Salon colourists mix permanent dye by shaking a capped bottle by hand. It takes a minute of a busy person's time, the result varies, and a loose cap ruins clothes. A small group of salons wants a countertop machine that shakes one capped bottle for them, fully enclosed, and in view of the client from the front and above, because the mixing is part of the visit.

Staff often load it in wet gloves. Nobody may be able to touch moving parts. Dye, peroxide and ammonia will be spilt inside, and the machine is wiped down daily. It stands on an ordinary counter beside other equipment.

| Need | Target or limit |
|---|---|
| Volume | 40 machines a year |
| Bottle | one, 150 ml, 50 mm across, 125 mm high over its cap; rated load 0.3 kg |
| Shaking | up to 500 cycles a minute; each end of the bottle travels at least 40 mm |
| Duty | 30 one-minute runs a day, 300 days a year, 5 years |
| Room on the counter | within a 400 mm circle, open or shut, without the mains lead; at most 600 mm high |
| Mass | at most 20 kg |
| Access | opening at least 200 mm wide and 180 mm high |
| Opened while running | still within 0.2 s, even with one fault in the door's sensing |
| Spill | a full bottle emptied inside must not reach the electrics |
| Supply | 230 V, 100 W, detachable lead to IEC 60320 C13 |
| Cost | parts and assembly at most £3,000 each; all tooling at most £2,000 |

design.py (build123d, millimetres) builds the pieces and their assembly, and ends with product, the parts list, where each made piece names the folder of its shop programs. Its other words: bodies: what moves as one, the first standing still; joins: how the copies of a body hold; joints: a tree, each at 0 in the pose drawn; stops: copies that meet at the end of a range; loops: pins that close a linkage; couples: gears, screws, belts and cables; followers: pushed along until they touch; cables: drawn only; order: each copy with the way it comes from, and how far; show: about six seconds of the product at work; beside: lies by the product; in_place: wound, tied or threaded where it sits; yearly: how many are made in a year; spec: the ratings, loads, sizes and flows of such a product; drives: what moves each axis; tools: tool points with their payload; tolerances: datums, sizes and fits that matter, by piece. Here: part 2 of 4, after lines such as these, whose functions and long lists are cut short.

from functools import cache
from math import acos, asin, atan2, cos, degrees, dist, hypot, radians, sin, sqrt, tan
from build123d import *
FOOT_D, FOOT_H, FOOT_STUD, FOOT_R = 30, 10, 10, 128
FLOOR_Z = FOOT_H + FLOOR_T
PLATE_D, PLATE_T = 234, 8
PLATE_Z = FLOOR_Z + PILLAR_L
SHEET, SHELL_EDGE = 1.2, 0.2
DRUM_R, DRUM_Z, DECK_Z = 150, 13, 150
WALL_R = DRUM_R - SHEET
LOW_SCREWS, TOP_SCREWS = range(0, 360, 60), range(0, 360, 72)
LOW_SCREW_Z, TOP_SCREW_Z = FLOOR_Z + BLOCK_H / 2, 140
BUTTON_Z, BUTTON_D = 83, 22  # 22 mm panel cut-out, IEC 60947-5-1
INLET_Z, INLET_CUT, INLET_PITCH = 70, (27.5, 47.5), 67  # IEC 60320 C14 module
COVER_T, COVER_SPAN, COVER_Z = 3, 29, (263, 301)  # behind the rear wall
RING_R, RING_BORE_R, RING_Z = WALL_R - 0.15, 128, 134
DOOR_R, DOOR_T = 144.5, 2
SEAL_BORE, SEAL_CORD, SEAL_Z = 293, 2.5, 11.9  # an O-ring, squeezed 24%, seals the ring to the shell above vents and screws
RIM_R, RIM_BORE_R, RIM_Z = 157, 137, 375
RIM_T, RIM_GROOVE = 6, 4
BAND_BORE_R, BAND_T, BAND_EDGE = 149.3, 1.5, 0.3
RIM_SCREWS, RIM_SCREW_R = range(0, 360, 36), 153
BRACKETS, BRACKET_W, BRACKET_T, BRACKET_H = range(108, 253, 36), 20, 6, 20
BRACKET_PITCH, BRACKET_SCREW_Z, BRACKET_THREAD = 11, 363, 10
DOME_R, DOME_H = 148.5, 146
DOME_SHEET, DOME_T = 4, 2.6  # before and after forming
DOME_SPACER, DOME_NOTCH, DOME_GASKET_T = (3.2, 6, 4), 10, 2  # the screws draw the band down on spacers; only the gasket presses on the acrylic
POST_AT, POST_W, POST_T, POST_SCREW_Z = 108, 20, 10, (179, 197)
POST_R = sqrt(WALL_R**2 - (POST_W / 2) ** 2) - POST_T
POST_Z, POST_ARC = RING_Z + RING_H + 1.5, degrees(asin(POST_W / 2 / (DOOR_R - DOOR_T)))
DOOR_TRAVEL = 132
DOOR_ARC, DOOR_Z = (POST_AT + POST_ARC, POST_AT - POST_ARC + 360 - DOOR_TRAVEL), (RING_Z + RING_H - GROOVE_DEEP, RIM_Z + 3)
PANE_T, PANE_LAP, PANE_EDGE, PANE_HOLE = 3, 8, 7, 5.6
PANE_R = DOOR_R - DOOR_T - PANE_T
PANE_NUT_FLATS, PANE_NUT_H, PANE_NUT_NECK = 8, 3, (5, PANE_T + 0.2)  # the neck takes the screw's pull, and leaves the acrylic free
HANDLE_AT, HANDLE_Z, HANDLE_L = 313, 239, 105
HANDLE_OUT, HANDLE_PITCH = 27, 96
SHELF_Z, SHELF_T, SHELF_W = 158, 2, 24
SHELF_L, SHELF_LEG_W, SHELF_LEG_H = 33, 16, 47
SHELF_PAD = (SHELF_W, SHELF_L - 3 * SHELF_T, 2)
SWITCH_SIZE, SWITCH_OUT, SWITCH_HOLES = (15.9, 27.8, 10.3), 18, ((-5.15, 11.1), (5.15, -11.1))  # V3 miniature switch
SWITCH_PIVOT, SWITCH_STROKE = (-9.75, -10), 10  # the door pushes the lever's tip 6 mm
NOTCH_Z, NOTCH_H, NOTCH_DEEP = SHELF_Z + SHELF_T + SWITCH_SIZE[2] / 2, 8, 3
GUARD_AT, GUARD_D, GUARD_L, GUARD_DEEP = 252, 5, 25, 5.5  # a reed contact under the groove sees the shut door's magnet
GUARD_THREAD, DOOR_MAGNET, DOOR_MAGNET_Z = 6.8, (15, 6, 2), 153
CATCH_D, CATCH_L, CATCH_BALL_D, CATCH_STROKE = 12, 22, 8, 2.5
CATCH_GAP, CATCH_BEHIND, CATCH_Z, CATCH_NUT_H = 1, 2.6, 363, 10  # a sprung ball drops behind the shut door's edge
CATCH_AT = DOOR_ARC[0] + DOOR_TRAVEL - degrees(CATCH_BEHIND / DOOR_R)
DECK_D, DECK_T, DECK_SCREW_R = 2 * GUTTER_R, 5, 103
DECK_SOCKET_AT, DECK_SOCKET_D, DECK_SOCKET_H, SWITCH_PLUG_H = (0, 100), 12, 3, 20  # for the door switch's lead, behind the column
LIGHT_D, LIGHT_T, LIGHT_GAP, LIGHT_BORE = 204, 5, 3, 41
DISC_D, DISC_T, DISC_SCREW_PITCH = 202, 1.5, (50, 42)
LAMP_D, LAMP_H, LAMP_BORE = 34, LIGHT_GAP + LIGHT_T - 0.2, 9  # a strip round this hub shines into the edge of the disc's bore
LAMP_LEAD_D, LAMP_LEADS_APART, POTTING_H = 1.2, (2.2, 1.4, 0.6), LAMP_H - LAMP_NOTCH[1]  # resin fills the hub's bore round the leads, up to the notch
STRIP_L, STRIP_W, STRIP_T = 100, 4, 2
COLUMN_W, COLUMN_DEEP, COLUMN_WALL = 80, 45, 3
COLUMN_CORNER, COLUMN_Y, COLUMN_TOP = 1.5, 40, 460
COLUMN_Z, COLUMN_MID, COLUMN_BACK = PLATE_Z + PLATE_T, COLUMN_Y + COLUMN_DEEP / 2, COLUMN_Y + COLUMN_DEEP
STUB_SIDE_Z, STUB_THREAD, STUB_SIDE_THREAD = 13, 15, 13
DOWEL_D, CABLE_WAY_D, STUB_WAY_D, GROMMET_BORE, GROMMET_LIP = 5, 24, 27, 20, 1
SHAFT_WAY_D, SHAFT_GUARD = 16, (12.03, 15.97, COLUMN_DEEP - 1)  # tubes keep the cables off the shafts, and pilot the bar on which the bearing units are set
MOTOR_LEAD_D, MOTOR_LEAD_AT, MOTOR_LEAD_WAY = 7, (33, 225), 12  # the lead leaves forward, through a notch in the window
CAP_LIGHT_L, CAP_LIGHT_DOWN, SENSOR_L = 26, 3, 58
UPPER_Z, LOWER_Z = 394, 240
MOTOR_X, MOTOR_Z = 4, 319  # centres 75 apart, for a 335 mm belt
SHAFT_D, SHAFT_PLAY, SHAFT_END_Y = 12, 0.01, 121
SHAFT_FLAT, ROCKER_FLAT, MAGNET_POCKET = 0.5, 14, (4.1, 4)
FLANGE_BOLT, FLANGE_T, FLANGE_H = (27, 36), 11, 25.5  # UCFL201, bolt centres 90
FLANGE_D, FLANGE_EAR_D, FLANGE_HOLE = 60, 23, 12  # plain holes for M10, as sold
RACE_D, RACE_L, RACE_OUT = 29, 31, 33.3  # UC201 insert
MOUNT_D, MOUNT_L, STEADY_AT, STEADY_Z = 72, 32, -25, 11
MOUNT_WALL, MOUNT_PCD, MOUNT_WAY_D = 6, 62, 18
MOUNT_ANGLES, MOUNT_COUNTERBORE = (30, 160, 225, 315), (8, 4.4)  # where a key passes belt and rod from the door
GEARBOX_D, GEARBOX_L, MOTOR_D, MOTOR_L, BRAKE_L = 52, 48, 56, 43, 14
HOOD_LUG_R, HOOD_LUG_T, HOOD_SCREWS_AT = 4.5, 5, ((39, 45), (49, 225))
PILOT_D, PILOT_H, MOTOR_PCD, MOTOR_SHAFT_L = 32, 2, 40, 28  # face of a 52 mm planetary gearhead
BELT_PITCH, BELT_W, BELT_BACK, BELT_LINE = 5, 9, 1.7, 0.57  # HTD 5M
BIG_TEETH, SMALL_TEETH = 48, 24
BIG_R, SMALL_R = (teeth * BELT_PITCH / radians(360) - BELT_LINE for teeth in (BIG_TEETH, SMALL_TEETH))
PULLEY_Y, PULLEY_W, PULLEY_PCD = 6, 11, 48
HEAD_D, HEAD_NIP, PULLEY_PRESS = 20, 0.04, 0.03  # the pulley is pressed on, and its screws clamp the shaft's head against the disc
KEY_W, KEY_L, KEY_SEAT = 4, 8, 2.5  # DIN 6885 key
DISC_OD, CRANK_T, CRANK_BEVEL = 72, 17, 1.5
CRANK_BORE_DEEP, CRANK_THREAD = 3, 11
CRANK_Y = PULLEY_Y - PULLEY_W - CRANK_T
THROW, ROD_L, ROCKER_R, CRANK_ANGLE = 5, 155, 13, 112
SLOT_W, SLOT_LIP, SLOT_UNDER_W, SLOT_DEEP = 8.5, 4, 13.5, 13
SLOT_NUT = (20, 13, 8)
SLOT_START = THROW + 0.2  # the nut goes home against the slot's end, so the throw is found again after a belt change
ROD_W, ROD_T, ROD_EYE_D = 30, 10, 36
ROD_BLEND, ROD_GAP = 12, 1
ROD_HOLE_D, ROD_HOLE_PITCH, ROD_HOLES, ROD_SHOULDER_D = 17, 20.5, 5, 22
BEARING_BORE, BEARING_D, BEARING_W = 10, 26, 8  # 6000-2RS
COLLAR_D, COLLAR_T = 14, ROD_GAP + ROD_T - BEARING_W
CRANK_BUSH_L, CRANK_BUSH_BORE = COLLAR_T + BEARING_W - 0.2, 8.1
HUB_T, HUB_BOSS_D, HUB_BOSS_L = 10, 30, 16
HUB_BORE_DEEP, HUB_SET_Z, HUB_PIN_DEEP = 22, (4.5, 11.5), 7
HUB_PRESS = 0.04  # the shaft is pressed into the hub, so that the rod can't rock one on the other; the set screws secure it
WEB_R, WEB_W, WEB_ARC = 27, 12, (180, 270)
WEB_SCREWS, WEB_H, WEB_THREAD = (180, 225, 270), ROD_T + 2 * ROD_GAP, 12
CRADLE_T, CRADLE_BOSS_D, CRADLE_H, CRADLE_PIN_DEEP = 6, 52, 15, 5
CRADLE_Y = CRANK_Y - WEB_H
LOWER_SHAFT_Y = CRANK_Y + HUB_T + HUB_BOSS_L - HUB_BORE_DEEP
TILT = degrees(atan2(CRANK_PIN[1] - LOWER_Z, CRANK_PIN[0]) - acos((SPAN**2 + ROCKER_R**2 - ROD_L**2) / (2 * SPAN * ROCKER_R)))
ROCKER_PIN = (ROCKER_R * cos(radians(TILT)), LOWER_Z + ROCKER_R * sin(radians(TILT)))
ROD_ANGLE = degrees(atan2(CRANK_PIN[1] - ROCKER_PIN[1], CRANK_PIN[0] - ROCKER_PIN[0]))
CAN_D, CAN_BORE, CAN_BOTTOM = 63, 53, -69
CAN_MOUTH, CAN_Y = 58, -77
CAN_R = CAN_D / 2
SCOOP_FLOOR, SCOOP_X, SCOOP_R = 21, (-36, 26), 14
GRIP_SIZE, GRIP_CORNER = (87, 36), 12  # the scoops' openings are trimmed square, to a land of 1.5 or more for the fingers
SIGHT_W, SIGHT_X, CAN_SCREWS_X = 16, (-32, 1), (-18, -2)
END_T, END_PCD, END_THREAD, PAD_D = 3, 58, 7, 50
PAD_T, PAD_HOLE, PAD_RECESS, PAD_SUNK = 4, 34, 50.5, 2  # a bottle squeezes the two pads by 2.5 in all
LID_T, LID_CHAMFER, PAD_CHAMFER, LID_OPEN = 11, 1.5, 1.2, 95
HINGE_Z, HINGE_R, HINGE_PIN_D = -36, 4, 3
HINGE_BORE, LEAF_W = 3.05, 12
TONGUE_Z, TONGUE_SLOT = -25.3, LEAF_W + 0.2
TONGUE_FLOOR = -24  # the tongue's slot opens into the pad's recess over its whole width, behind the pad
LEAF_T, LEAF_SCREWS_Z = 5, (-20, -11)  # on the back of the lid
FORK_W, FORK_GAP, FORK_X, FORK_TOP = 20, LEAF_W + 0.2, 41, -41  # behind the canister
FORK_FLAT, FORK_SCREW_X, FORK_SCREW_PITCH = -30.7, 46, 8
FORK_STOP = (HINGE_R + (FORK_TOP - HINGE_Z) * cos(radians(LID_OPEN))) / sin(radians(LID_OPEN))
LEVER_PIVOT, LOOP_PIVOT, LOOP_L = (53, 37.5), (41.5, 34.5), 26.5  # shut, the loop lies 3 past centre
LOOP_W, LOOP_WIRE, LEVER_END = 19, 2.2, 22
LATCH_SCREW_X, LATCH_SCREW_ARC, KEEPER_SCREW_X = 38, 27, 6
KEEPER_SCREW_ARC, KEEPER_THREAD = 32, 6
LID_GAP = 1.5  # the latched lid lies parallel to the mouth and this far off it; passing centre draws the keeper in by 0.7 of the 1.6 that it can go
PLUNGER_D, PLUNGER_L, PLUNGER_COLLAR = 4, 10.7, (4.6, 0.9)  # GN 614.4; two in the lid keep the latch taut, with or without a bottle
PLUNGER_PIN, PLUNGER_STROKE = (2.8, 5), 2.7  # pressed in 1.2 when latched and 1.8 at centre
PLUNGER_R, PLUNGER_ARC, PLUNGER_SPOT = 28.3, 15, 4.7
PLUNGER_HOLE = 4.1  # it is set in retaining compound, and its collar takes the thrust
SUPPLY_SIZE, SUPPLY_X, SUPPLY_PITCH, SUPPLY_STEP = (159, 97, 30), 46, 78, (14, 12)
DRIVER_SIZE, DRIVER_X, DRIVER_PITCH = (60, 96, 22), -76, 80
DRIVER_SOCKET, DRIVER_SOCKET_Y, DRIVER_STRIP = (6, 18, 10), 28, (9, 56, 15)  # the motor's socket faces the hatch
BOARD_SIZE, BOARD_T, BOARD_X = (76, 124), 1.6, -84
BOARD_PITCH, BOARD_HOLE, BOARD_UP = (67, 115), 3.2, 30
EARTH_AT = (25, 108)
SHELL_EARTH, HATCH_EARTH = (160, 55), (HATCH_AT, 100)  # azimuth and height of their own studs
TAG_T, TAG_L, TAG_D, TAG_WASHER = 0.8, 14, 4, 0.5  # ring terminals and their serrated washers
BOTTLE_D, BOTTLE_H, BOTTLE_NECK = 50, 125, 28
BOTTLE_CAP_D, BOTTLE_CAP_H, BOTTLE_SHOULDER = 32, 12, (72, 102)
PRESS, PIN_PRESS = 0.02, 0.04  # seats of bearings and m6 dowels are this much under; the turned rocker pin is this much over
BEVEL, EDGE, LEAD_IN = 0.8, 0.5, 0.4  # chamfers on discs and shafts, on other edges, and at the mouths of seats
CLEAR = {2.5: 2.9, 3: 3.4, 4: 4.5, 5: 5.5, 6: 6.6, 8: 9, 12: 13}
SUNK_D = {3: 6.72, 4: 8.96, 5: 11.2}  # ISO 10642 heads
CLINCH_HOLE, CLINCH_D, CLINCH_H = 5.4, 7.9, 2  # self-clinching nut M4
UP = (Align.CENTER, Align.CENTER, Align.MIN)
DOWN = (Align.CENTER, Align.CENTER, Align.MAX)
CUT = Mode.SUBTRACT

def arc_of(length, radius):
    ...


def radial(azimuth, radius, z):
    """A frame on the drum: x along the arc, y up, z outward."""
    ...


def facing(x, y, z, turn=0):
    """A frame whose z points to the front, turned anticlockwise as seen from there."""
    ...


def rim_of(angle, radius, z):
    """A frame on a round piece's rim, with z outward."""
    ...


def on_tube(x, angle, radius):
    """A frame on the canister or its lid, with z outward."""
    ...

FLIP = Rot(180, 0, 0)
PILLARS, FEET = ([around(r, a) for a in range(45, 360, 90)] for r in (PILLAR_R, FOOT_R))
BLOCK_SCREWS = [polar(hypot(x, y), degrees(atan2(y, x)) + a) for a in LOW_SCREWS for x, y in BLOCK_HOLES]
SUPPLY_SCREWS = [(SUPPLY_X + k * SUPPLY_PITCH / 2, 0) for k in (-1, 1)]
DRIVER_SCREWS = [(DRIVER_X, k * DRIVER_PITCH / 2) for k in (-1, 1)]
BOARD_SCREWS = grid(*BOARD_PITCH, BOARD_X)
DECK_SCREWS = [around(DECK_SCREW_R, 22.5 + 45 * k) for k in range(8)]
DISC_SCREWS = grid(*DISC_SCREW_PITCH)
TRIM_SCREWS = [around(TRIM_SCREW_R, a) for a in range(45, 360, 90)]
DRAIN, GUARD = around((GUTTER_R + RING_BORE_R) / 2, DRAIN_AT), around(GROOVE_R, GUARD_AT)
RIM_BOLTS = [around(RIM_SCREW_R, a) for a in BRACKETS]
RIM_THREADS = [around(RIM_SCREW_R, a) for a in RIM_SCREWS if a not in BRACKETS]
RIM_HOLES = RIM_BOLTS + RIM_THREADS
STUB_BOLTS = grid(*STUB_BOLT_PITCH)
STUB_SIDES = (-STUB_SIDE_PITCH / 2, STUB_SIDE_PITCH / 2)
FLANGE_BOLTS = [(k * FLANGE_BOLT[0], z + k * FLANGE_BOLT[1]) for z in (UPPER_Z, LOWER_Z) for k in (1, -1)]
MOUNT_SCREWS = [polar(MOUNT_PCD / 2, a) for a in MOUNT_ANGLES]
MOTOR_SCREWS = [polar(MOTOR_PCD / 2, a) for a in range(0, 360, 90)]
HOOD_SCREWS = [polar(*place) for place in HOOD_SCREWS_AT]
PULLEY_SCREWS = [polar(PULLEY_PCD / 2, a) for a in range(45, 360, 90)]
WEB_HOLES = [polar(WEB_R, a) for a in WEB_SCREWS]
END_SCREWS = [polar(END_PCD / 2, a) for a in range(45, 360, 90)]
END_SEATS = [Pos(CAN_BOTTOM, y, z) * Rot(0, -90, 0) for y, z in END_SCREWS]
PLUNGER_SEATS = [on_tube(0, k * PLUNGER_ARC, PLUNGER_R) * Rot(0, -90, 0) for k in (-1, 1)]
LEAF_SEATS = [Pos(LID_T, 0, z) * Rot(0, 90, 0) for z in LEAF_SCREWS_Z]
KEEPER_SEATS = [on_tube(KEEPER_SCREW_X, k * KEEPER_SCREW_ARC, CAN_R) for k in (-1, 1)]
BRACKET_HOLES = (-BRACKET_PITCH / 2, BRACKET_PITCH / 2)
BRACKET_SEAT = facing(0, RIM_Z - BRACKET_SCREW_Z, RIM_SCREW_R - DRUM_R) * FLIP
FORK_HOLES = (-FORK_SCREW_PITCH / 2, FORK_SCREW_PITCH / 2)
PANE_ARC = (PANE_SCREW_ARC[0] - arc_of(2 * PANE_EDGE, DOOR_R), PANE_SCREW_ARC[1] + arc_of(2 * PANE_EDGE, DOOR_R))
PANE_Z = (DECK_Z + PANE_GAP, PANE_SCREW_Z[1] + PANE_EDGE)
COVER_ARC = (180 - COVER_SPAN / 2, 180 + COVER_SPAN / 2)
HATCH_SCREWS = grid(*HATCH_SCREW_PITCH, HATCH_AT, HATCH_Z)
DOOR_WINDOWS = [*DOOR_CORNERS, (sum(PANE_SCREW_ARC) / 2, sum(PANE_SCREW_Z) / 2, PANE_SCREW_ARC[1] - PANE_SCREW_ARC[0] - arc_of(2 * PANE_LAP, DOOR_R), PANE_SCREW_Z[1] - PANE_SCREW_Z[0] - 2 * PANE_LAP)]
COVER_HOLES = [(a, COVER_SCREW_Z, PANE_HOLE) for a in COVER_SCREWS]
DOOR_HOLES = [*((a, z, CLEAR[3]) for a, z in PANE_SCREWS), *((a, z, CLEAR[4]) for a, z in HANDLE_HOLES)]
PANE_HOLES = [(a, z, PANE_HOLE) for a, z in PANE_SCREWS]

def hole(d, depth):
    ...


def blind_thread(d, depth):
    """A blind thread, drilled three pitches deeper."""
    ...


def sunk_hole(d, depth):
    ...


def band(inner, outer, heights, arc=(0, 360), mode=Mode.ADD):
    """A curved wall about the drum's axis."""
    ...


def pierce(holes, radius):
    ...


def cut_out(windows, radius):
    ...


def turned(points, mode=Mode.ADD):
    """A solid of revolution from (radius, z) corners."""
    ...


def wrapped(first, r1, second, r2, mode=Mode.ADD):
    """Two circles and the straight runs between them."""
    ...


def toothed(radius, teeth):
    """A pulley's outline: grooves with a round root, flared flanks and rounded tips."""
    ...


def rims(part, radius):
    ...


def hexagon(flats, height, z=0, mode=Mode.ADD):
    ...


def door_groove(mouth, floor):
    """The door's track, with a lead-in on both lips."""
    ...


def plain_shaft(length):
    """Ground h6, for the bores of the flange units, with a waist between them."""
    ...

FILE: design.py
def make_crank_disc():
    with BuildPart() as disc:
        Cylinder(DISC_OD / 2, CRANK_T, align=UP)
        chamfer(rims(disc, DISC_OD / 2).sort_by(Axis.Z)[0], BEVEL)
        chamfer(rims(disc, DISC_OD / 2).sort_by(Axis.Z)[-1], CRANK_BEVEL)
        for width, top, bottom in ((SLOT_W, 0, SLOT_LIP), (SLOT_UNDER_W, SLOT_LIP, SLOT_DEEP)):  # the T-slot that sets the stroke
            with BuildSketch(Plane.XY.offset(CRANK_T - top)):
                with Locations((SLOT_START + DISC_OD / 2, 0)):
                    SlotCenterToCenter(DISC_OD, width)
            extrude(amount=top - bottom, mode=CUT)
        with Locations(FLIP):
            hole(HEAD_D, CRANK_BORE_DEEP)
            chamfer(rims(disc, HEAD_D / 2).sort_by(Axis.Z)[0], LEAD_IN)
            with Locations(*PULLEY_SCREWS):
                blind_thread(5, CRANK_THREAD)
    return disc.part


def make_crank_nut():
    length, width, height = SLOT_NUT
    with BuildPart() as nut:
        with BuildSketch():
            with Locations(((length - width) / 2, 0)):
                SlotOverall(length, width)
        extrude(amount=height)
        Hole(8 / 2)
    return nut.part


def make_crank_bush():
    with BuildPart() as bush:
        Cylinder(BEARING_BORE / 2, CRANK_BUSH_L, align=UP)
        chamfer(bush.edges().sort_by(Axis.Z)[-1], LEAD_IN)
        Cylinder(COLLAR_D / 2, COLLAR_T, align=UP)
        Hole(CRANK_BUSH_BORE / 2)
    return bush.part


def make_rod():
    eyes = [(0, 0), (ROD_L, 0)]
    with BuildPart() as rod:
        with BuildSketch() as outline:
            Rectangle(ROD_L, ROD_W, align=(Align.MIN, Align.CENTER))
            with Locations(*eyes):
                Circle(ROD_EYE_D / 2)
            fillet(outline.vertices().filter_by(lambda v: abs(abs(v.Y) - ROD_W / 2) < 1e-3), ROD_BLEND)
        extrude(amount=ROD_T)
        with Locations((ROD_L / 2, 0)), GridLocations(ROD_HOLE_PITCH, 0, ROD_HOLES, 1):
            Hole(ROD_HOLE_D / 2)
        with Locations(FLIP, Pos(ROD_L, 0, ROD_T)):  # the shoulders face opposite ways, so the rod can't walk off its bearings
            hole(BEARING_D - PRESS, BEARING_W)
            hole(ROD_SHOULDER_D, ROD_T)
        chamfer([*rod.edges().group_by(Axis.Z)[-1], rims(rod, (BEARING_D - PRESS) / 2).sort_by(Axis.Z)[0]], EDGE)
    return rod.part


# Rocker


def make_rocker_shaft():
    length = SHAFT_END_Y - LOWER_SHAFT_Y
    with BuildPart() as shaft:
        plain_shaft(length - HUB_BORE_DEEP)
        with Locations((0, 0, length)):
            Cylinder((SHAFT_D + HUB_PRESS) / 2, HUB_BORE_DEEP, align=DOWN)
        ends = shaft.edges().filter_by(GeomType.CIRCLE).sort_by(Axis.Z)
        chamfer([ends[0], ends[-1]], BEVEL)
        with Locations(rim_of(0, SHAFT_D / 2 - SHAFT_FLAT, length - HUB_BORE_DEEP + sum(HUB_SET_Z) / 2)):
            Box(ROCKER_FLAT, SHAFT_D, SHAFT_D, align=UP, mode=CUT)
    return shaft.part


def make_rocker_hub():
    with BuildPart() as hub:
        Cylinder(HUB_BOSS_D / 2, HUB_BOSS_L, align=UP)
        with Locations((0, 0, HUB_BOSS_L)):
            Cylinder(DISC_OD / 2, HUB_T, align=UP)
        chamfer([*rims(hub, DISC_OD / 2), rims(hub, HUB_BOSS_D / 2).sort_by(Axis.Z)[0]], BEVEL)
        with Locations(FLIP):
            hole(SHAFT_D, HUB_BORE_DEEP)
        chamfer(rims(hub, SHAFT_D / 2).sort_by(Axis.Z)[0], LEAD_IN)
        with Locations((0, 0, HUB_BOSS_L + HUB_T)):
            with Locations((ROCKER_R, 0)):
                hole(BEARING_BORE, HUB_PIN_DEEP)
            with Locations(*WEB_HOLES):
                hole(CLEAR[5], HUB_T)
        chamfer(rims(hub, BEARING_BORE / 2).sort_by(Axis.Z)[-1], LEAD_IN)
        with Locations(*[rim_of(0, HUB_BOSS_D / 2, z) for z in HUB_SET_Z]):
            hole(5, HUB_BOSS_D / 2)
    return hub.part


# Lengths of the rocker pin, from its end in the hub: diameter, length
PIN_STEPS = ((BEARING_BORE + PIN_PRESS, HUB_PIN_DEEP - 0.5), (COLLAR_D, ROD_GAP), (BEARING_BORE, BEARING_W), (BEARING_BORE - 0.03, COLLAR_T + CRADLE_PIN_DEEP - 0.5))


def make_rocker_pin():
    with BuildPart() as pin:
        z = 0
        for d, length in PIN_STEPS:
            with Locations((0, 0, z)):
                Cylinder(d / 2, length, align=UP)
            z += length
        ends = pin.edges().filter_by(GeomType.CIRCLE).sort_by(Axis.Z)
        chamfer([ends[0], ends[-1]], EDGE)
    return pin.part


def make_cradle():
    with BuildPart() as cradle:
        Cylinder(DISC_OD / 2, CRADLE_T, align=UP)
        chamfer(rims(cradle, DISC_OD / 2).sort_by(Axis.Z)[-1], BEVEL)
        Cylinder(CRADLE_BOSS_D / 2, CRADLE_H, align=UP)
        with Locations((0, 0, CRADLE_Y - CAN_Y)):
            Cylinder(CAN_R, DISC_OD, rotation=(0, 90, 0), mode=CUT)
        with BuildSketch():  # the web that reaches past the rod to the hub
            with BuildLine(mode=Mode.PRIVATE):
                path = CenterArc((0, 0), WEB_R, WEB_ARC[0], WEB_ARC[1] - WEB_ARC[0])
            SlotArc(path, WEB_W)
        extrude(amount=-WEB_H)
        with Locations(*[Pos(x, y, -WEB_H) * FLIP for x, y in WEB_HOLES]):
            blind_thread(5, WEB_THREAD)
        with Locations(Pos(ROCKER_R, 0) * FLIP):
            hole(BEARING_BORE, CRADLE_PIN_DEEP)
        chamfer(rims(cradle, BEARING_BORE / 2).sort_by(Axis.Z)[0], LEAD_IN)
        with Locations(*[(x, 0, CRADLE_H) for x in CAN_SCREWS_X]):
            hole(5, CRADLE_H)
    return cradle.part


# Canister


def make_canister():
    with BuildPart() as can:
        with BuildSketch(Plane.YZ.offset(CAN_BOTTOM)):
            Circle(CAN_R)
            Circle(CAN_BORE / 2, mode=CUT)
        extrude(amount=CAN_MOUTH - CAN_BOTTOM)
        chamfer(can.edges().group_by(Axis.X)[-1], EDGE)
        with BuildSketch():  # the scoops above and below
            with Locations(*[(sum(SCOOP_X) / 2, k * (SCOOP_FLOOR + CAN_R)) for k in (-1, 1)]):
                RectangleRounded(SCOOP_X[1] - SCOOP_X[0] + 2 * SCOOP_R, CAN_D, SCOOP_R)
        extrude(amount=CAN_R, both=True, mode=CUT)
        with BuildSketch(Plane.XZ):
            with Locations((sum(SCOOP_X) / 2, 0)):
                RectangleRounded(*GRIP_SIZE, GRIP_CORNER)
        extrude(amount=CAN_R, both=True, mode=CUT)
        with BuildSketch():  # the sight slot, through which the key reaches the cradle screws
            with Locations((sum(SIGHT_X) / 2, 0)):
                SlotCenterToCenter(SIGHT_X[1] - SIGHT_X[0], SIGHT_W)
        extrude(amount=CAN_R, mode=CUT)
        with Locations(*[(x, 0, -CAN_BORE / 2) for x in CAN_SCREWS_X]):
            sunk_hole(5, CAN_R)
            Cone(SUNK_D[5] / 2, SUNK_D[5] / 2 + 1, 1, align=UP, mode=CUT)
        with Locations((FORK_X - 1, 0, FORK_FLAT)):
            Box(CAN_MOUTH, FORK_W, 2, align=(Align.MIN, Align.CENTER, Align.MAX), mode=CUT)
        with Locations(*[Pos(FORK_SCREW_X, y, FORK_FLAT) * FLIP for y in FORK_HOLES], *[on_tube(LATCH_SCREW_X, k * LATCH_SCREW_ARC, CAN_R) for k in (-1, 1)]):
            hole(3, 7)
        with Locations(*END_SEATS):
            blind_thread(2.5, END_THREAD)
    return can.part


def make_end_plate():
    with BuildPart() as plate:
        with BuildSketch():
            Circle(CAN_R + 0.5)
            with Locations(*END_SCREWS):
                Circle(CLEAR[2.5] / 2, mode=CUT)
        extrude(amount=END_T)
    return plate.part


def make_lid():
    with BuildPart() as lid:
        with BuildSketch(Plane.YZ):
            Circle(CAN_R)
        extrude(amount=LID_T)
        chamfer(rims(lid, CAN_R).sort_by(Axis.X)[0], LID_CHAMFER)
        chamfer(rims(lid, CAN_R).sort_by(Axis.X)[-1], EDGE)
        with Locations(Rot(0, -90, 0)):
            hole(PAD_RECESS, PAD_SUNK)
        chamfer(rims(lid, PAD_RECESS / 2).sort_by(Axis.X)[0], PAD_CHAMFER)
        with Locations((0, 0, TONGUE_FLOOR)):
            Box(2 * LID_T, TONGUE_SLOT, CAN_R, align=DOWN, mode=CUT)
        with Locations(*LEAF_SEATS):
            hole(3, LID_T)
        with Locations(*KEEPER_SEATS):
            blind_thread(3, KEEPER_THREAD)
        with Locations(*PLUNGER_SEATS):
            hole(PLUNGER_HOLE, LID_T)
            hole(PLUNGER_SPOT, PLUNGER_COLLAR[1])
    return lid.part


def make_hinge_leaf():
    """About the hinge pin; the tongue is let into the lid's rim, and the arm reaches over its back."""
    reach, tongue, back = LEAF_SCREWS_Z[1] - HINGE_Z + 5, TONGUE_Z - HINGE_Z - 0.2, LID_GAP + LID_T
    with BuildPart() as leaf:
        with BuildSketch(Plane.XZ) as profile:
            Polygon((0, -HINGE_R), (back + LEAF_T, -HINGE_R), (back + LEAF_T, reach), (back, reach), (back, tongue), (LID_GAP, tongue), (LID_GAP, 0), align=None)
            fillet(profile.vertices().group_by(Axis.X)[-1].sort_by(Axis.Y)[0], HINGE_R)
            Circle(HINGE_R)
            fillet(profile.vertices().sort_by_distance((LID_GAP, HINGE_R))[0], 2)
            with Locations((back - 1.3, tongue + 1.3)):  # relief for the lid's edge
                Circle(2, mode=CUT)
            Circle(HINGE_BORE / 2, mode=CUT)
        extrude(amount=LEAF_W / 2, both=True)
        with Locations(*[Pos(back + LEAF_T, 0, z - HINGE_Z) * Rot(0, 90, 0) for z in LEAF_SCREWS_Z]):
            hole(CLEAR[3], LEAF_T)
    return leaf.part


def make_hinge_block():
    """About the hinge pin; the floor of its fork stops the open lid."""
    back, seat, top = FORK_X - CAN_MOUTH, FORK_FLAT - HINGE_Z, FORK_TOP - HINGE_Z
    with BuildPart() as block:
        with BuildSketch(Plane.XZ):
            with BuildLine():
                Polyline((0, -HINGE_R), (-HINGE_R, top), (back, top), (back, seat), (-2, seat), (0, HINGE_R))
                ThreePointArc((0, HINGE_R), (HINGE_R, 0), (0, -HINGE_R))
            make_face()
            Circle((HINGE_PIN_D - PRESS) / 2, mode=CUT)
        extrude(amount=FORK_W / 2, both=True)
        with Locations((-FORK_STOP, 0, 0)):
            Box(FORK_W, FORK_GAP, FORK_W, align=(Align.MIN, Align.CENTER, Align.CENTER), mode=CUT)
        with Locations(*[(FORK_SCREW_X - CAN_MOUTH, y, seat) for y in FORK_HOLES]):
            hole(CLEAR[3], seat - top)
    return block.part


def make_pad():
    with BuildPart() as pad:
        Cylinder(PAD_D / 2, PAD_T, align=UP)
    return pad.part


def make_pad_ring():
    with BuildPart() as ring:
        band(PAD_HOLE / 2, PAD_D / 2, (0, PAD_T))
    return ring.part


# Enclosure


def make_rear_window():
    with BuildPart() as window:
        band(DRUM_R, DRUM_R + COVER_T, COVER_Z, COVER_ARC)
        pierce(COVER_HOLES, DRUM_R + COVER_T)
    return window.part


def make_door_frame():
    with BuildPart() as frame:
        band(DOOR_R - DOOR_T, DOOR_R, DOOR_Z, DOOR_ARC)
        cut_out(DOOR_WINDOWS, DOOR_R)
        pierce(DOOR_HOLES, DOOR_R)
    return frame.part


def make_door_pane():
    with BuildPart() as pane:
        band(PANE_R, PANE_R + PANE_T, PANE_Z, PANE_ARC)
        pierce(PANE_HOLES, PANE_R + PANE_T)
    return pane.part


def make_pane_nut():
    neck, length = PANE_NUT_NECK
    with BuildPart() as nut:
        Cylinder(neck / 2, length, align=UP)
        hexagon(PANE_NUT_FLATS, PANE_NUT_H, length)
        Hole(3 / 2)
    return nut.part


def make_door_post():
    """Stops the door both ways. x along the arc, y is the height above the table, z outward."""
    with BuildPart() as post:
        with Locations((0, POST_Z)):
            Box(POST_W, RIM_Z - POST_Z, POST_T, align=(Align.CENTER, Align.MIN, Align.MIN))
        with Locations((-POST_W / 2, NOTCH_Z)):
            Box(2 * NOTCH_DEEP, NOTCH_H, POST_T, align=UP, mode=CUT)
        with Locations(*[(0, z) for z in POST_SCREW_Z]):
            Hole(CLEAR[4] / 2)
        with Locations(*[(x, BRACKET_SCREW_Z) for x in BRACKET_HOLES]):
            Hole(CLEAR[3] / 2)
    return post.part

def make_switch_bracket():
    """x along the arc, y inward from the post, z up from the shelf's underside."""
    with BuildPart() as bracket:
        with BuildSketch(Plane.YZ) as section:
            Polygon((0, 0), (SHELF_L, 0), (SHELF_L, SHELF_T), (SHELF_T, SHELF_T), (SHELF_T, SHELF_LEG_H), (0, SHELF_LEG_H), align=None)
            fillet(section.vertices().sort_by_distance((SHELF_T, SHELF_T))[0], SHELF_T)
            fillet(section.vertices().sort_by_distance((0, 0))[0], 2 * SHELF_T)
        extrude(amount=SHELF_LEG_W / 2, both=True)
        with BuildSketch():
            with Locations((0, SHELF_L)):
                RectangleRounded(*SHELF_PAD, align=(Align.CENTER, Align.MAX))
        extrude(amount=SHELF_T)
        with Locations(*[(x, SWITCH_OUT - y, SHELF_T) for x, y in SWITCH_HOLES]):
            hole(CLEAR[3], SHELF_T)
        with Locations(*[facing(0, 0, z - SHELF_Z) for z in POST_SCREW_Z]):
            hole(CLEAR[4], SHELF_T)
    return bracket.part


def make_rim():
    with BuildPart() as rim:
        band(RIM_BORE_R, RIM_R, (0, RIM_T))
        door_groove(0, RIM_GROOVE)
        with Locations(*RIM_BOLTS):
            Hole(CLEAR[3] / 2)
        with Locations(*RIM_THREADS):
            Hole(3 / 2)
    return rim.part


def make_rim_band():
    with BuildPart() as ring:
        band(BAND_BORE_R, RIM_R, (0, BAND_T))
        chamfer(ring.edges().filter_by(GeomType.CIRCLE), BAND_EDGE)
        with Locations(*RIM_HOLES):
            Hole(CLEAR[3] / 2)
    return ring.part


def make_rim_bracket():
    """x along the arc, y up from the two wall screws, z outward."""
    with BuildPart() as bracket:
        with Locations((0, RIM_Z - BRACKET_SCREW_Z)):
            Box(BRACKET_W, BRACKET_H, BRACKET_T, align=(Align.CENTER, Align.MAX, Align.MIN))
        with Locations(*[(x, 0) for x in BRACKET_HOLES]):
            Hole(3 / 2)
        with Locations(BRACKET_SEAT):
            blind_thread(3, BRACKET_THREAD)
    return bracket.part


def dome_notches(height):
    """Open notches round the spacers, in which the acrylic can swell and shrink."""
    with BuildSketch() as notches:
        with Locations(*[Rot(0, 0, a) * Pos(0, -BAND_BORE_R - DOME_NOTCH) for a in RIM_SCREWS]):
            SlotOverall(2 * DOME_NOTCH, DOME_NOTCH, rotation=90)
    extrude(notches.sketch, height, mode=CUT)


def make_dome_gasket():
    with BuildPart() as gasket:
        band(DOME_R - DOME_T, RIM_R, (0, DOME_GASKET_T))
        dome_notches(DOME_GASKET_T)
    return gasket.part


def make_dome():
    with BuildPart() as dome:
        with BuildSketch(Plane.XZ):
            Rectangle(RIM_R, DOME_T, align=Align.MIN)
            with Locations((0, DOME_H - DOME_R)):
                Circle(DOME_R)
                Circle(DOME_R - DOME_T, mode=CUT)
            Rectangle(RIM_R, RIM_R, align=Align.MIN, mode=Mode.INTERSECT)
        revolve(axis=Axis.Z)
        dome_notches(DOME_T)
    return dome.part


def make_controller_board():
    with BuildPart() as board:
        with BuildSketch():
            Rectangle(*BOARD_SIZE)
            with GridLocations(*BOARD_PITCH, 2, 2):
                Circle(BOARD_HOLE / 2, mode=CUT)
        extrude(amount=BOARD_T)
    return board.part


# Bought units


def make_foot():
    with BuildPart() as foot:
        Cone(FOOT_D / 2 - 2, FOOT_D / 2, FOOT_H, align=DOWN)
        Cylinder(6 / 2, FOOT_STUD, align=UP)
    return foot.part


def make_grommet():
    with BuildPart() as grommet:
        band(GROMMET_BORE / 2, CABLE_WAY_D / 2, (-PLATE_T, 0))
        for z in (0, -PLATE_T - GROMMET_LIP):
            band(GROMMET_BORE / 2, CABLE_WAY_D / 2 + GROMMET_LIP, (z, z + GROMMET_LIP))
    return grommet.part


def make_shell_seal():
    with BuildPart() as seal:
        Torus((SEAL_BORE + SEAL_CORD) / 2, SEAL_CORD / 2)
    return seal.part


def make_deck_socket():
    with BuildPart() as socket:
        hexagon(14, DECK_SOCKET_H)
        Cylinder(DECK_SOCKET_D / 2, DECK_T + 3, align=DOWN)
        with Locations((0, 0, DECK_SOCKET_H)):
            hole(8, 6)
    return socket.part


def make_switch_plug():
    with BuildPart() as plug:
        Cylinder(10 / 2, SWITCH_PLUG_H, align=UP)
        fillet(plug.edges().sort_by(Axis.Z)[-1], 2)
        Cylinder(8 / 2, 5, align=DOWN)
        with Locations(rim_of(0, 0, SWITCH_PLUG_H - 6)):
            Cylinder(7 / 2, 16, align=UP)
    return plug.part


def make_door_magnet():
    with BuildPart() as magnet:
        Box(*DOOR_MAGNET, align=UP)
    return magnet.part


def make_earth_tag():
    with BuildPart() as tag:
        with BuildSketch():
            Circle(8 / 2)
            Rectangle(TAG_L / 2 + 1, TAG_D - 1, align=(Align.MIN, Align.CENTER))
            Circle(4.3 / 2, mode=CUT)
        extrude(amount=TAG_T)
        with Locations(rim_of(0, TAG_L, TAG_D / 2)):
            Cylinder(TAG_D / 2, TAG_L / 2, align=DOWN)
    return tag.part


def make_catch_body():
    with BuildPart() as body:
        Cylinder(CATCH_D / 2, CATCH_L, align=UP)
        chamfer(rims(body, CATCH_D / 2), BEVEL)
        with Locations(FLIP):
            hole(CATCH_BALL_D + 0.1, CATCH_BALL_D + CATCH_STROKE)
        hexagon(CATCH_D / 2, 5, CATCH_L - 5, CUT)
    return body.part


def make_catch_ball():
    with BuildPart() as ball:
        Sphere(CATCH_BALL_D / 2)
    return ball.part


def make_spacer(d, flats, length, stud):
    with BuildPart() as spacer:
        hexagon(flats, length)
        Cylinder(d / 2, stud, align=DOWN)
        with Locations((0, 0, length)):
            hole(d, 2.5 * d)
    return spacer.part


def make_flange_housing():
    with BuildPart() as housing:
        with BuildSketch():
            for k in (1, -1):
                wrapped((0, 0), FLANGE_D / 2, (k * hypot(*FLANGE_BOLT), 0), FLANGE_EAR_D / 2)
        extrude(amount=FLANGE_T)
        with Locations((0, 0, FLANGE_T)):
            Cone(FLANGE_D / 2 - 0.5, FLANGE_D / 2 - 2, FLANGE_H - FLANGE_T, align=UP)
        fillet(housing.edges().sort_by(Axis.Z)[-1], 2.5)
        with Locations((0, 0, FLANGE_H)):
            hole(47, 2)
            hole(RACE_D + 0.1, FLANGE_H)
        with GridLocations(2 * hypot(*FLANGE_BOLT), 0, 2, 1):
            Hole(FLANGE_HOLE / 2)
    return housing.part


RACE_SCREWS = [rim_of(a, RACE_D / 2, RACE_OUT - 4.5) for a in (60, -60)]


def make_flange_race():
    with BuildPart() as race:
        band(SHAFT_D / 2, RACE_D / 2, (RACE_OUT - RACE_L, RACE_OUT))
        chamfer(rims(race, SHAFT_D / 2), 0.6)
        with Locations(*RACE_SCREWS):
            hole(6, RACE_D / 2)
    return race.part


def make_gearmotor_case():
    with BuildPart() as case:
        Cylinder(GEARBOX_D / 2, GEARBOX_L, align=DOWN)
        Cylinder(PILOT_D / 2, PILOT_H, align=UP)
        with Locations((0, 0, -GEARBOX_L)):
            Cylinder(MOTOR_D / 2, MOTOR_L + BRAKE_L, align=DOWN)
        chamfer(rims(case, MOTOR_D / 2).sort_by(Axis.Z)[-1], 1.5)
        fillet(case.edges().sort_by(Axis.Z)[0], 3)
        with Locations(Rot(0, 0, MOTOR_LEAD_AT[1]) * Pos(MOTOR_LEAD_AT[0] - 1, 0, -GEARBOX_L - MOTOR_L)):  # the lead's outlet
            Box(12, 10, 10, align=UP)
        with Locations((0, 0, PILOT_H)):
            hole(SHAFT_D + 0.1, PILOT_H + 20)
        with Locations(*MOTOR_SCREWS):
            hole(5, 10)
    return case.part


def make_gearmotor_shaft():
    with BuildPart() as shaft:
        with Locations((0, 0, MOTOR_SHAFT_L)):
            Cylinder(SHAFT_D / 2, MOTOR_SHAFT_L + 19.9, align=DOWN)
            chamfer(shaft.edges().sort_by(Axis.Z)[-1], 0.8)
        with Locations(rim_of(0, SHAFT_D / 2, MOTOR_SHAFT_L)):
            Box(40, SHAFT_D, 1, align=DOWN, mode=CUT)
    return shaft.part


SMALL_SET = rim_of(0, 14, PULLEY_W + 5)


def make_motor_pulley():
    with BuildPart() as pulley:
        extrude(toothed(SMALL_R, SMALL_TEETH), PULLEY_W)
        with Locations((0, 0, -1), (0, 0, PULLEY_W)):
            Cylinder(SMALL_R + 3.5, 1, align=UP)
        with Locations((0, 0, PULLEY_W)):
            Cylinder(14, 9, align=UP)
        Hole(SHAFT_D / 2)
        with Locations(SMALL_SET):
            hole(4, 14)
    return pulley.part


def make_belt():  # drawn from its back to the tips of the pulleys' teeth
    motor = (MOTOR_X, MOTOR_Z - UPPER_Z)
    with BuildPart() as belt:
        with BuildSketch():
            wrapped((0, 0), BIG_R + BELT_BACK, motor, SMALL_R + BELT_BACK)
            wrapped((0, 0), BIG_R, motor, SMALL_R, CUT)
        extrude(amount=BELT_W)
    return belt.part


def make_key():
    with BuildPart() as key:
        with BuildSketch():
            SlotOverall(KEY_L, KEY_W)
        extrude(amount=KEY_W)
    return key.part


def make_ring(bore, outside, height):
    """Washers, shims and plain spacers."""
    with BuildPart() as ring:
        band(bore / 2, outside / 2, (0, height))
    return ring.part


def make_outer_ring():
    with BuildPart() as ring:
        band(15.3 / 2, BEARING_D / 2, (0, BEARING_W))
        for z in (0, BEARING_W - 0.3):
            band(1, BEARING_D / 2 - 1.8, (z, z + 0.3), mode=CUT)
    return ring.part


def arched(inner, outer, x0, x1, arc):
    """A plate that lies round the canister's axis."""
    with BuildSketch(Plane.XY.rotated((90 - arc, 0, 0))) as section:
        with Locations((x0, inner)):
            Rectangle(x1 - x0, outer - inner, align=Align.MIN)
    revolve(section.sketch, Axis.X, 2 * arc)


def make_latch_base():
    x, z = LEVER_PIVOT
    with BuildPart() as base:
        arched(CAN_R, CAN_R + 1, LATCH_SCREW_X - 4, x + 4, LATCH_SCREW_ARC + 8)
        with BuildSketch():
            Polygon((0, -19), (LATCH_SCREW_X + 3, -19), (x + 4, -7), (x + 4, 7), (LATCH_SCREW_X + 3, 19), (0, 19), align=None)
        extrude(amount=CAN_D, mode=Mode.INTERSECT)
        with Locations((LATCH_SCREW_X - 4, 0, CAN_R + 1)):
            Box(x + 8 - LATCH_SCREW_X, 15, 1, align=(Align.MIN, Align.CENTER, Align.MAX))
        with BuildSketch(Plane.XZ):
            with Locations((x, z)):
                Circle(2.3)
                Rectangle(4.6, z - CAN_R - 0.5, align=(Align.CENTER, Align.MAX))
        extrude(amount=6.4, both=True)
        with Locations(facing(x, 0, z)):
            Cylinder(1.2, 15)
        with Locations(*[on_tube(LATCH_SCREW_X, k * LATCH_SCREW_ARC, CAN_R + 2) for k in (-1, 1)]):
            hole(CLEAR[3], 3)
    return base.part


def make_latch_lever():
    """About its pivot."""
    tail, foot = LEVER_END - LEVER_PIVOT[0], CAN_R + 1 - LEVER_PIVOT[1]
    with BuildPart() as lever:
        with BuildSketch(Plane.XZ):
            Polygon((tail, 3.5), (tail, 1.5), (tail + 12, foot), (-3, foot), (0, -3.2), (3.2, -1), (-foot, 2.5), (-foot, 3.5), align=None)
            Circle(1.25, mode=CUT)
            with Locations(Vector(LOOP_PIVOT) - Vector(LEVER_PIVOT)):
                Circle(LOOP_WIRE / 2 + 0.05, mode=CUT)
        extrude(amount=7.5, both=True)
        with Locations((0, 0, 2.5)):
            Box(-3 * tail, 13, 10, align=DOWN, mode=CUT)
    return lever.part


def make_latch_loop():
    """About its pivot, folded back."""
    with BuildPart() as loop:
        with BuildLine() as path:
            FilletPolyline((0, 0), (0, LOOP_W / 2), (-LOOP_L, LOOP_W / 2), (-LOOP_L, -LOOP_W / 2), (0, -LOOP_W / 2), (0, -0.2), radius=1.9)
        with BuildSketch(Plane.XZ):
            Circle(LOOP_WIRE / 2)
        sweep(path=path.wire())
    return loop.part


def make_keeper():
    """On the lid's rim; the loop drops behind its hook."""
    seat = LOOP_PIVOT[0] + LOOP_L - LOOP_WIRE / 2 - CAN_MOUTH - LID_GAP
    with BuildPart() as keeper:
        arched(CAN_R, CAN_R + 1, KEEPER_SCREW_X - 3.5, KEEPER_SCREW_X + 3.5, KEEPER_SCREW_ARC + 7)
        with BuildSketch(Plane.XZ):
            Polygon((seat - 4, CAN_R + 0.1), (seat, CAN_R + 0.1), (seat, LOOP_PIVOT[1] + 0.6), (seat + 1.6, LOOP_PIVOT[1] + 2.2), (seat + 0.6, LOOP_PIVOT[1] + 3), (seat - 1.5, LOOP_PIVOT[1] + 1.2), align=None)
        extrude(amount=6.5, both=True)
        with Locations(*[on_tube(KEEPER_SCREW_X, k * KEEPER_SCREW_ARC, CAN_R + 2) for k in (-1, 1)]):
            hole(CLEAR[3], 3)
    return keeper.part


def make_lid_plunger():
    collar, height = PLUNGER_COLLAR
    with BuildPart() as body:
        Cylinder(PLUNGER_D / 2, PLUNGER_L, align=DOWN)
        chamfer(body.edges().sort_by(Axis.Z)[0], LEAD_IN)
        Cylinder(collar / 2, height, align=DOWN)
        hole(PLUNGER_PIN[0] + 0.1, PLUNGER_PIN[1])
    return body.part


def make_plunger_pin():
    d, length = PLUNGER_PIN
    with BuildPart() as pin:
        with Locations((0, 0, PLUNGER_STROKE)):
            Cylinder(d / 2, length, align=DOWN)
        fillet(pin.edges().sort_by(Axis.Z)[-1], 1)
    return pin.part


def make_handle():
    end, leg = HANDLE_L / 2, HANDLE_L - HANDLE_PITCH
    with BuildPart() as handle:
        with BuildSketch(Plane.YZ):
            with BuildLine():
                for k in (-1, 1):
                    Polyline((k * end, HANDLE_OUT - 6), (k * end, 0), (k * (end - leg), 0), (k * (end - leg), HANDLE_OUT - 12))
                ThreePointArc((-end, HANDLE_OUT - 6), (0, HANDLE_OUT), (end, HANDLE_OUT - 6))
                ThreePointArc((leg - end, HANDLE_OUT - 12), (0, HANDLE_OUT - leg), (end - leg, HANDLE_OUT - 12))
            make_face()
        extrude(amount=7, both=True)
        fillet(handle.edges().filter_by(lambda e: e.center().Z > 1), 1)
        with Locations(FLIP), GridLocations(0, HANDLE_PITCH, 1, 2):
            hole(4, 11)
    return handle.part


def make_door_switch():
    with BuildPart() as switch:
        with BuildSketch():
            RectangleRounded(*SWITCH_SIZE[:2], 2)
            with Locations(SWITCH_PIVOT):
                Circle(3)
            with Locations(*SWITCH_HOLES):
                Circle(3.1 / 2, mode=CUT)
        extrude(amount=SWITCH_SIZE[2])
        with Locations((*SWITCH_PIVOT, SWITCH_SIZE[2] / 2)):
            Cylinder(3.1, 4.4, mode=CUT)
            Cylinder(1, SWITCH_SIZE[2])
    return switch.part


def make_switch_lever():
    """About its pivot; its tip lies in the door's way."""
    with BuildPart() as lever:
        with BuildSketch():
            Circle(1.6)
            Rectangle(0.5, DOOR_R + 1 - POST_R + SWITCH_OUT - SWITCH_PIVOT[1], align=(Align.CENTER, Align.MIN))
            Circle(1.05, mode=CUT)
        extrude(amount=2.1, both=True)
    return lever.part


def make_button():
    with BuildPart() as button:
        Cone(12.5, 11, 2, align=UP)
        Cylinder(BUTTON_D / 2, 30, align=DOWN)
        band(6.5, 9, (0, 2), mode=CUT)
    return button.part


def make_inlet():
    with BuildPart() as inlet:
        with BuildSketch():
            RectangleRounded(INLET_CUT[0] + 6, INLET_PITCH + 10, 4)
            with GridLocations(0, INLET_PITCH, 1, 2):
                Circle(CLEAR[3] / 2, mode=CUT)
        extrude(amount=2.5)
        Box(INLET_CUT[0] - 0.5, INLET_CUT[1] - 0.5, 24, align=DOWN)
        with BuildSketch(Plane.XY.offset(2.5)):
            Polygon((-12, -21), (12, -21), (12, -9), (8, -4.5), (-8, -4.5), (-12, -9), align=None)
        extrude(amount=-17, mode=CUT)
        with Locations((-7, -15, -14.5), (7, -15, -14.5), (0, -11, -14.5)):
            Box(2, 4, 14, align=UP)
        with Locations((0, 15, 2.5)):
            Box(19, 12, 3, align=UP)
        with Locations((0, 2, 2.5)):
            Box(22, 8, 0.8, align=UP)
    return inlet.part


def make_supply():
    length, width, height = SUPPLY_SIZE
    with BuildPart() as supply:
        Box(*SUPPLY_SIZE, align=UP)
        with Locations((length / 2, 0, height)):
            Box(2 * SUPPLY_STEP[0], width, SUPPLY_STEP[1], align=DOWN, mode=CUT)
        with Locations(FLIP), GridLocations(SUPPLY_PITCH, 0, 2, 1):
            hole(3, 4)
    return supply.part


def make_driver():
    with BuildPart() as driver:
        Box(*DRIVER_SIZE, align=UP)
        with Locations((-DRIVER_SIZE[0] / 2, DRIVER_SOCKET_Y, DRIVER_SIZE[2] / 2)):
            Box(*DRIVER_SOCKET, align=(Align.MAX, Align.CENTER, Align.CENTER))
        with Locations((DRIVER_SIZE[0] / 2, 0)):
            Box(*DRIVER_STRIP, align=(Align.MIN, Align.CENTER, Align.MIN))
        with Locations(FLIP), GridLocations(0, DRIVER_PITCH, 1, 2):
            hole(4, 7)
    return driver.part


def make_deck_light():
    arc = arc_of(STRIP_L, LAMP_D / 2)
    with BuildPart() as strip:
        band(LAMP_D / 2, LAMP_D / 2 + STRIP_T, (-STRIP_W / 2, STRIP_W / 2), (-arc / 2, arc / 2))
    return strip.part


def make_hub_potting():
    with BuildPart() as potting:
        with Locations((0, 0, POTTING_H)):
            Cylinder(LAMP_BORE / 2, DECK_T + POTTING_H, align=DOWN)
        with Locations(*[k * Vector(LAMP_LEADS_APART[:2]) / 2 for k in (-1, 1)]):
            Hole(LAMP_LEAD_D / 2)
    return potting.part


def make_cap_light():
    with BuildPart() as strip:
        Box(CAP_LIGHT_L, 8, 0.8, align=UP)
        with GridLocations(12.5, 0, 2, 1):
            Box(3.5, 2.8, 2, align=UP)
    return strip.part


def make_bottle():
    r, neck, lip = BOTTLE_D / 2, BOTTLE_NECK / 2, BOTTLE_H - 1.5
    shoulder, waist = (r, BOTTLE_SHOULDER[0]), (neck - 1, BOTTLE_SHOULDER[1])
    with BuildPart() as bottle:
        with BuildSketch(Plane.XZ) as section:
            with BuildLine():
                Polyline(waist, (neck, BOTTLE_H - BOTTLE_CAP_H - 1), (neck, lip), (0, lip), (0, 0), (r, 0), shoulder)
                TangentArc(shoulder, waist, tangent=(0, 1))
            make_face()
            fillet(section.vertices().sort_by_distance((r, 0))[0], 7)
            fillet(section.vertices().sort_by_distance(waist)[0], 4)
        revolve(axis=Axis.Z)
    return bottle.part


def make_bottle_cap():
    with BuildPart() as cap:
        Cylinder(BOTTLE_CAP_D / 2, BOTTLE_CAP_H, align=DOWN)
        fillet(cap.edges().sort_by(Axis.Z)[-1], 1)
        with Locations((0, 0, -1.5)):
            hole(BOTTLE_NECK, BOTTLE_CAP_H)
            with PolarLocations(BOTTLE_CAP_D / 2 + 0.6, 18):
                hole(1.8, BOTTLE_CAP_H)
    return cap.part


# Standard fasteners; a screw's origin is under its head, or on top of a sunk one, and its shank points to -z


def shank(d, length):
    turned([(0, 0), (0, -length), (0.38 * d, -length), (d / 2, 0.12 * d - length), (d / 2, 0)])


@cache
def make_cap_screw(d, length):
    head, key = {2.5: (4.5, 2), 3: (5.5, 2.5), 4: (7, 3), 5: (8.5, 4), 6: (10, 5)}[d]
    with BuildPart() as screw:
        Cylinder(head / 2, d, align=UP)
        chamfer(screw.edges().sort_by(Axis.Z)[-1], d / 10)
        shank(d, length)
        hexagon(key, d, 0.45 * d, CUT)
    return screw.part


@cache
def make_button_screw(d, length):
    head, key = {3: (5.7, 2), 4: (7.6, 2.5), 5: (9.5, 3)}[d]
    with BuildPart() as screw:
        with BuildSketch(Plane.XZ):
            with BuildLine():
                Polyline((0.2 * head, 0.55 * d), (0, 0.55 * d), (0, 0), (head / 2, 0), (head / 2, 0.08 * d))
                RadiusArc((0.2 * head, 0.55 * d), (head / 2, 0.08 * d), 0.6 * head)
            make_face()
        revolve(axis=Axis.Z)
        shank(d, length)
        hexagon(key, d, 0.2 * d, CUT)
    return screw.part


@cache
def make_sunk_screw(d, length):
    with BuildPart() as screw:
        Cone(d / 2, SUNK_D[d] / 2, (SUNK_D[d] - d) / 2, align=DOWN)
        shank(d, length)
        hexagon({4: 2.5, 5: 3}[d], d, -0.45 * d, CUT)
    return screw.part


@cache
def make_set_screw(d, length):
    with BuildPart() as screw:
        shank(d, length)
        hexagon(d / 2, d, -3, CUT)
    return screw.part


@cache
def make_tapping_screw(d, length):
    with BuildPart() as screw:
        Cylinder(0.95 * d, 0.83 * d, align=UP)
        fillet(screw.edges().sort_by(Axis.Z)[-1], 0.35 * d)
        turned([(0, 0), (0, -length), (0.1 * d, -length), (d / 2, 0.8 * d - length), (d / 2, 0)])
        with Locations(Pos(0, 0, d), Pos(0, 0, d) * Rot(0, 0, 90)):
            Box(d, 0.2 * d, 0.6 * d, align=DOWN, mode=CUT)
    return screw.part


def hex_body(flats, height):
    hexagon(flats, height)
    with BuildSketch(Plane.XZ) as section:
        edge = 0.06 * flats
        Polygon((0, 0), (flats / 2, 0), (0.6 * flats, edge), (0.6 * flats, height - edge), (flats / 2, height), (0, height), align=None)
    revolve(section.sketch, Axis.Z, mode=Mode.INTERSECT)


def make_hex_bolt(d, length):
    with BuildPart() as bolt:
        hex_body(*{8: (13, 5.3), 10: (16, 6.4)}[d])
        shank(d, length)
    return bolt.part


@cache
def make_nut(d, flats, height, collar=0):
    with BuildPart() as nut:
        hex_body(flats, height)
        if collar:
            with Locations((0, 0, height)):
                Cone(0.47 * flats, 0.4 * flats, collar, align=UP)
        Hole(d / 2)
    return nut.part


def make_clinch_nut():
    with BuildPart() as nut:
        Cylinder(CLINCH_D / 2, CLINCH_H, align=UP)
        Cylinder(CLINCH_HOLE / 2, 0.9, align=DOWN)
        Hole(4 / 2)
    return nut.part


def make_pin(d, length, lead):
    """Dowels, the index magnet and the barrels of the sensors."""
    with BuildPart() as pin:
        Cylinder(d / 2, length, align=UP)
        chamfer(pin.edges().filter_by(GeomType.CIRCLE), lead)
    return pin.part



MAST = Pos(0, COLUMN_MID, COLUMN_Z)
CAP = Pos(0, COLUMN_MID, COLUMN_TOP)
MOUNT = facing(MOTOR_X, COLUMN_Y, MOTOR_Z)
MOTOR = MOUNT * Pos(0, 0, MOUNT_L - MOUNT_WALL)
HOOD = facing(MOTOR_X, COLUMN_BACK, MOTOR_Z)
MOTOR_PULLEY = facing(MOTOR_X, PULLEY_Y, MOTOR_Z)
PULLEY = facing(0, PULLEY_Y, UPPER_Z, CRANK_ANGLE)
CRANK = PULLEY * Pos(0, 0, PULLEY_W)
CRANK_BUSH = CRANK * Pos(THROW, 0, CRANK_T)
CRANKSHAFT = facing(0, SHAFT_END_Y, UPPER_Z, CRANK_ANGLE)
ROD = facing(ROCKER_PIN[0], CRANK_Y - ROD_GAP, ROCKER_PIN[1], ROD_ANGLE)
ROD_BEARINGS = [ROD * Pos(ROD_L, 0, ROD_T - BEARING_W), ROD]
HUB = facing(0, CRANK_Y + HUB_T + HUB_BOSS_L, LOWER_Z, TILT)
CRADLE = facing(0, CRADLE_Y, LOWER_Z, TILT)
CAN = facing(0, CAN_Y, LOWER_Z, TILT)
CAN_END = CAN * Pos(CAN_BOTTOM, 0, 0) * Rot(0, -90, 0)
HINGE = CAN * Pos(CAN_MOUTH, 0, HINGE_Z)
LEAF = HINGE * Rot(0, LID_OPEN, 0)
LID = LEAF * Pos(LID_GAP, 0, -HINGE_Z)
LID_PAD = LID * Pos(PAD_SUNK - PAD_T, 0, 0)
LEVER = CAN * Pos(LEVER_PIVOT[0], 0, LEVER_PIVOT[1])
LOOP = CAN * Pos(LOOP_PIVOT[0], 0, LOOP_PIVOT[1])
HANDLE = radial(HANDLE_AT, DOOR_R, HANDLE_Z)
POST = radial(POST_AT, POST_R, 0)
SHELF = Rot(0, 0, POST_AT) * Pos(0, -POST_R, SHELF_Z)
SWITCH = SHELF * Pos(0, SWITCH_OUT, SHELF_T) * FLIP * Pos(0, 0, -SWITCH_SIZE[2])
SWITCH_LEVER = SWITCH * Pos(*SWITCH_PIVOT, SWITCH_SIZE[2] / 2) * Rot(0, 0, SWITCH_STROKE)
CATCH = radial(CATCH_AT, DOOR_R, CATCH_Z)
MAGNET = radial(GUARD_AT - DOOR_TRAVEL, DOOR_R, DOOR_MAGNET_Z)
SWITCH_PLUG = Pos(*DECK_SOCKET_AT, DECK_Z + DECK_SOCKET_H)
BUTTON = radial(0, DRUM_R, BUTTON_Z)
INLET = radial(180, DRUM_R, INLET_Z)
FLANGE_SLANT = degrees(atan2(FLANGE_BOLT[1], FLANGE_BOLT[0]))
FLANGES, RACES = ([place for z in (UPPER_Z, LOWER_Z) for place in (facing(0, COLUMN_Y, z, turn), facing(0, COLUMN_BACK, z, turn) * FLIP)] for turn in (FLANGE_SLANT, CRANK_ANGLE - 45))
BOARD_Z = FLOOR_Z + BOARD_UP
PLATE_TOP, DISC_Z = PLATE_Z + PLATE_T, DECK_Z + LIGHT_GAP + LIGHT_T


def level(points, z, turn=Location()):
    return [Pos(x, y, z) * turn for x, y in points]


def seated(radius, half_width):
    """Where a flat face of that half width rests inside a curved wall."""
    return sqrt(radius**2 - half_width**2)


# Earth studs of floor, shell and hatch, each with the turns of its ring terminals
EARTHS = [(Pos(*EARTH_AT, FLOOR_Z), (180, 0, 90, 135)), (radial(SHELL_EARTH[0], seated(WALL_R, 4), SHELL_EARTH[1]) * FLIP, (180,)), (radial(HATCH_EARTH[0], seated(DRUM_R, 4), HATCH_EARTH[1]) * FLIP, (180,))]
TAGS_Z = TAG_WASHER + 3.2

# Where each fastener sits; it comes in against its z
SEATS = {
    "Foot": level(FEET, FOOT_H),
    "Pillar": level(PILLARS, FLOOR_Z),
    "Pillar screw": level(PILLARS, FOOT_H, FLIP),
    "Block screw": level(BLOCK_SCREWS, FOOT_H, FLIP),
    "Supply screw": level(SUPPLY_SCREWS, FOOT_H, FLIP),
    "Driver screw": level(DRIVER_SCREWS, FOOT_H, FLIP),
    "Board spacer": level(BOARD_SCREWS, FLOOR_Z),
    "Board screw": level(BOARD_SCREWS, BOARD_Z + BOARD_T),
    "Earth stud": level([EARTH_AT], FOOT_H, FLIP),
    "Sheet stud": [radial(SHELL_EARTH[0], DRUM_R, SHELL_EARTH[1]), radial(HATCH_EARTH[0], DRUM_R + SHEET, HATCH_EARTH[1])],
    "Earth washer": [stud for stud, _ in EARTHS],
    "Earth nut": [stud * Pos(0, 0, TAG_WASHER) for stud, _ in EARTHS],
    "Earth tag": [stud * Pos(0, 0, TAGS_Z + k * TAG_T) * Rot(0, 0, turn) for stud, turns in EARTHS for k, turn in enumerate(turns)],
    "Earth lock nut": [stud * Pos(0, 0, TAGS_Z + len(turns) * TAG_T) for stud, turns in EARTHS],
    "Hatch nut": [radial(a, seated(WALL_R, CLINCH_D / 2), z) * FLIP for a, z in HATCH_SCREWS],
    "Hatch screw": [radial(a, DRUM_R + SHEET, z) for a, z in HATCH_SCREWS],
    "Low shell screw": [radial(a, DRUM_R, LOW_SCREW_Z) for a in LOW_SCREWS],
    "Ring screw": [radial(a, DRUM_R, TOP_SCREW_Z) for a in TOP_SCREWS],
    "Button nut": [radial(0, seated(WALL_R, 12.6), BUTTON_Z) * FLIP * Rot(0, 0, 90)],
    "Inlet screw": [INLET * Pos(0, k * INLET_PITCH / 2, 2.5) for k in (-1, 1)],
    "Inlet nut": [radial(180, seated(WALL_R, 2.75), INLET_Z + k * INLET_PITCH / 2) * FLIP for k in (-1, 1)],
    "Foot bolt": [MAST * place for place in level(STUB_BOLTS, -PLATE_T, FLIP)],
    "Column screw": [MAST * Rot(0, 0, a) * facing(x, -COLUMN_DEEP / 2, STUB_SIDE_Z) for a in (0, 180) for x in STUB_SIDES],
    "Plate screw": level(PILLARS, PLATE_TOP),
    "Deck spacer": level(DECK_SCREWS, PLATE_TOP),
    "Deck screw": level(DECK_SCREWS, DECK_Z),
    "Disc spacer": level(DISC_SCREWS, DECK_Z),
    "Disc screw": level(DISC_SCREWS, DISC_Z + DISC_T),
    "Guard nut": level([GUARD], RING_Z, FLIP),
    "Trim washer": level(TRIM_SCREWS, RING_Z, FLIP),
    "Trim screw": level(TRIM_SCREWS, RING_Z - 0.5, FLIP),
    "Shaft guard": [facing(0, COLUMN_MID + SHAFT_GUARD[2] / 2, z) for z in (UPPER_Z, LOWER_Z)],

    "Crush sleeve": [facing(x, COLUMN_Y + COLUMN_WALL, z) * FLIP for x, z in FLANGE_BOLTS],
    "Flange bolt": [facing(x, COLUMN_Y - FLANGE_T, z, 30) for x, z in FLANGE_BOLTS],
    "Flange nut": [facing(x, COLUMN_BACK + FLANGE_T, z) * FLIP for x, z in FLANGE_BOLTS],
    "Race screw": [race * seat * Pos(0, 0, -0.5) for race in RACES for seat in RACE_SCREWS],
    "Mount screw": [MOUNT * place for place in level(MOUNT_SCREWS, MOUNT_L - MOUNT_COUNTERBORE[1])],
    "Motor screw": [MOUNT * place for place in level(MOTOR_SCREWS, MOUNT_L)],
    "Steady screw": [MOUNT * rim_of(STEADY_AT, GEARBOX_D / 2 + 10, STEADY_Z)],
    "Motor cover screw": [HOOD * place for place in level(HOOD_SCREWS, -HOOD_LUG_T, FLIP)],
    "Pulley set screw": [MOTOR_PULLEY * SMALL_SET * Pos(0, 0, -1)],
    "Pulley screw": [PULLEY * place for place in level(PULLEY_SCREWS, 0, FLIP)],
    "Crank washer": [CRANK_BUSH * Pos(0, 0, COLLAR_T + BEARING_W)],
    "Crank screw": [CRANK_BUSH * Pos(0, 0, COLLAR_T + BEARING_W + 1.6)],
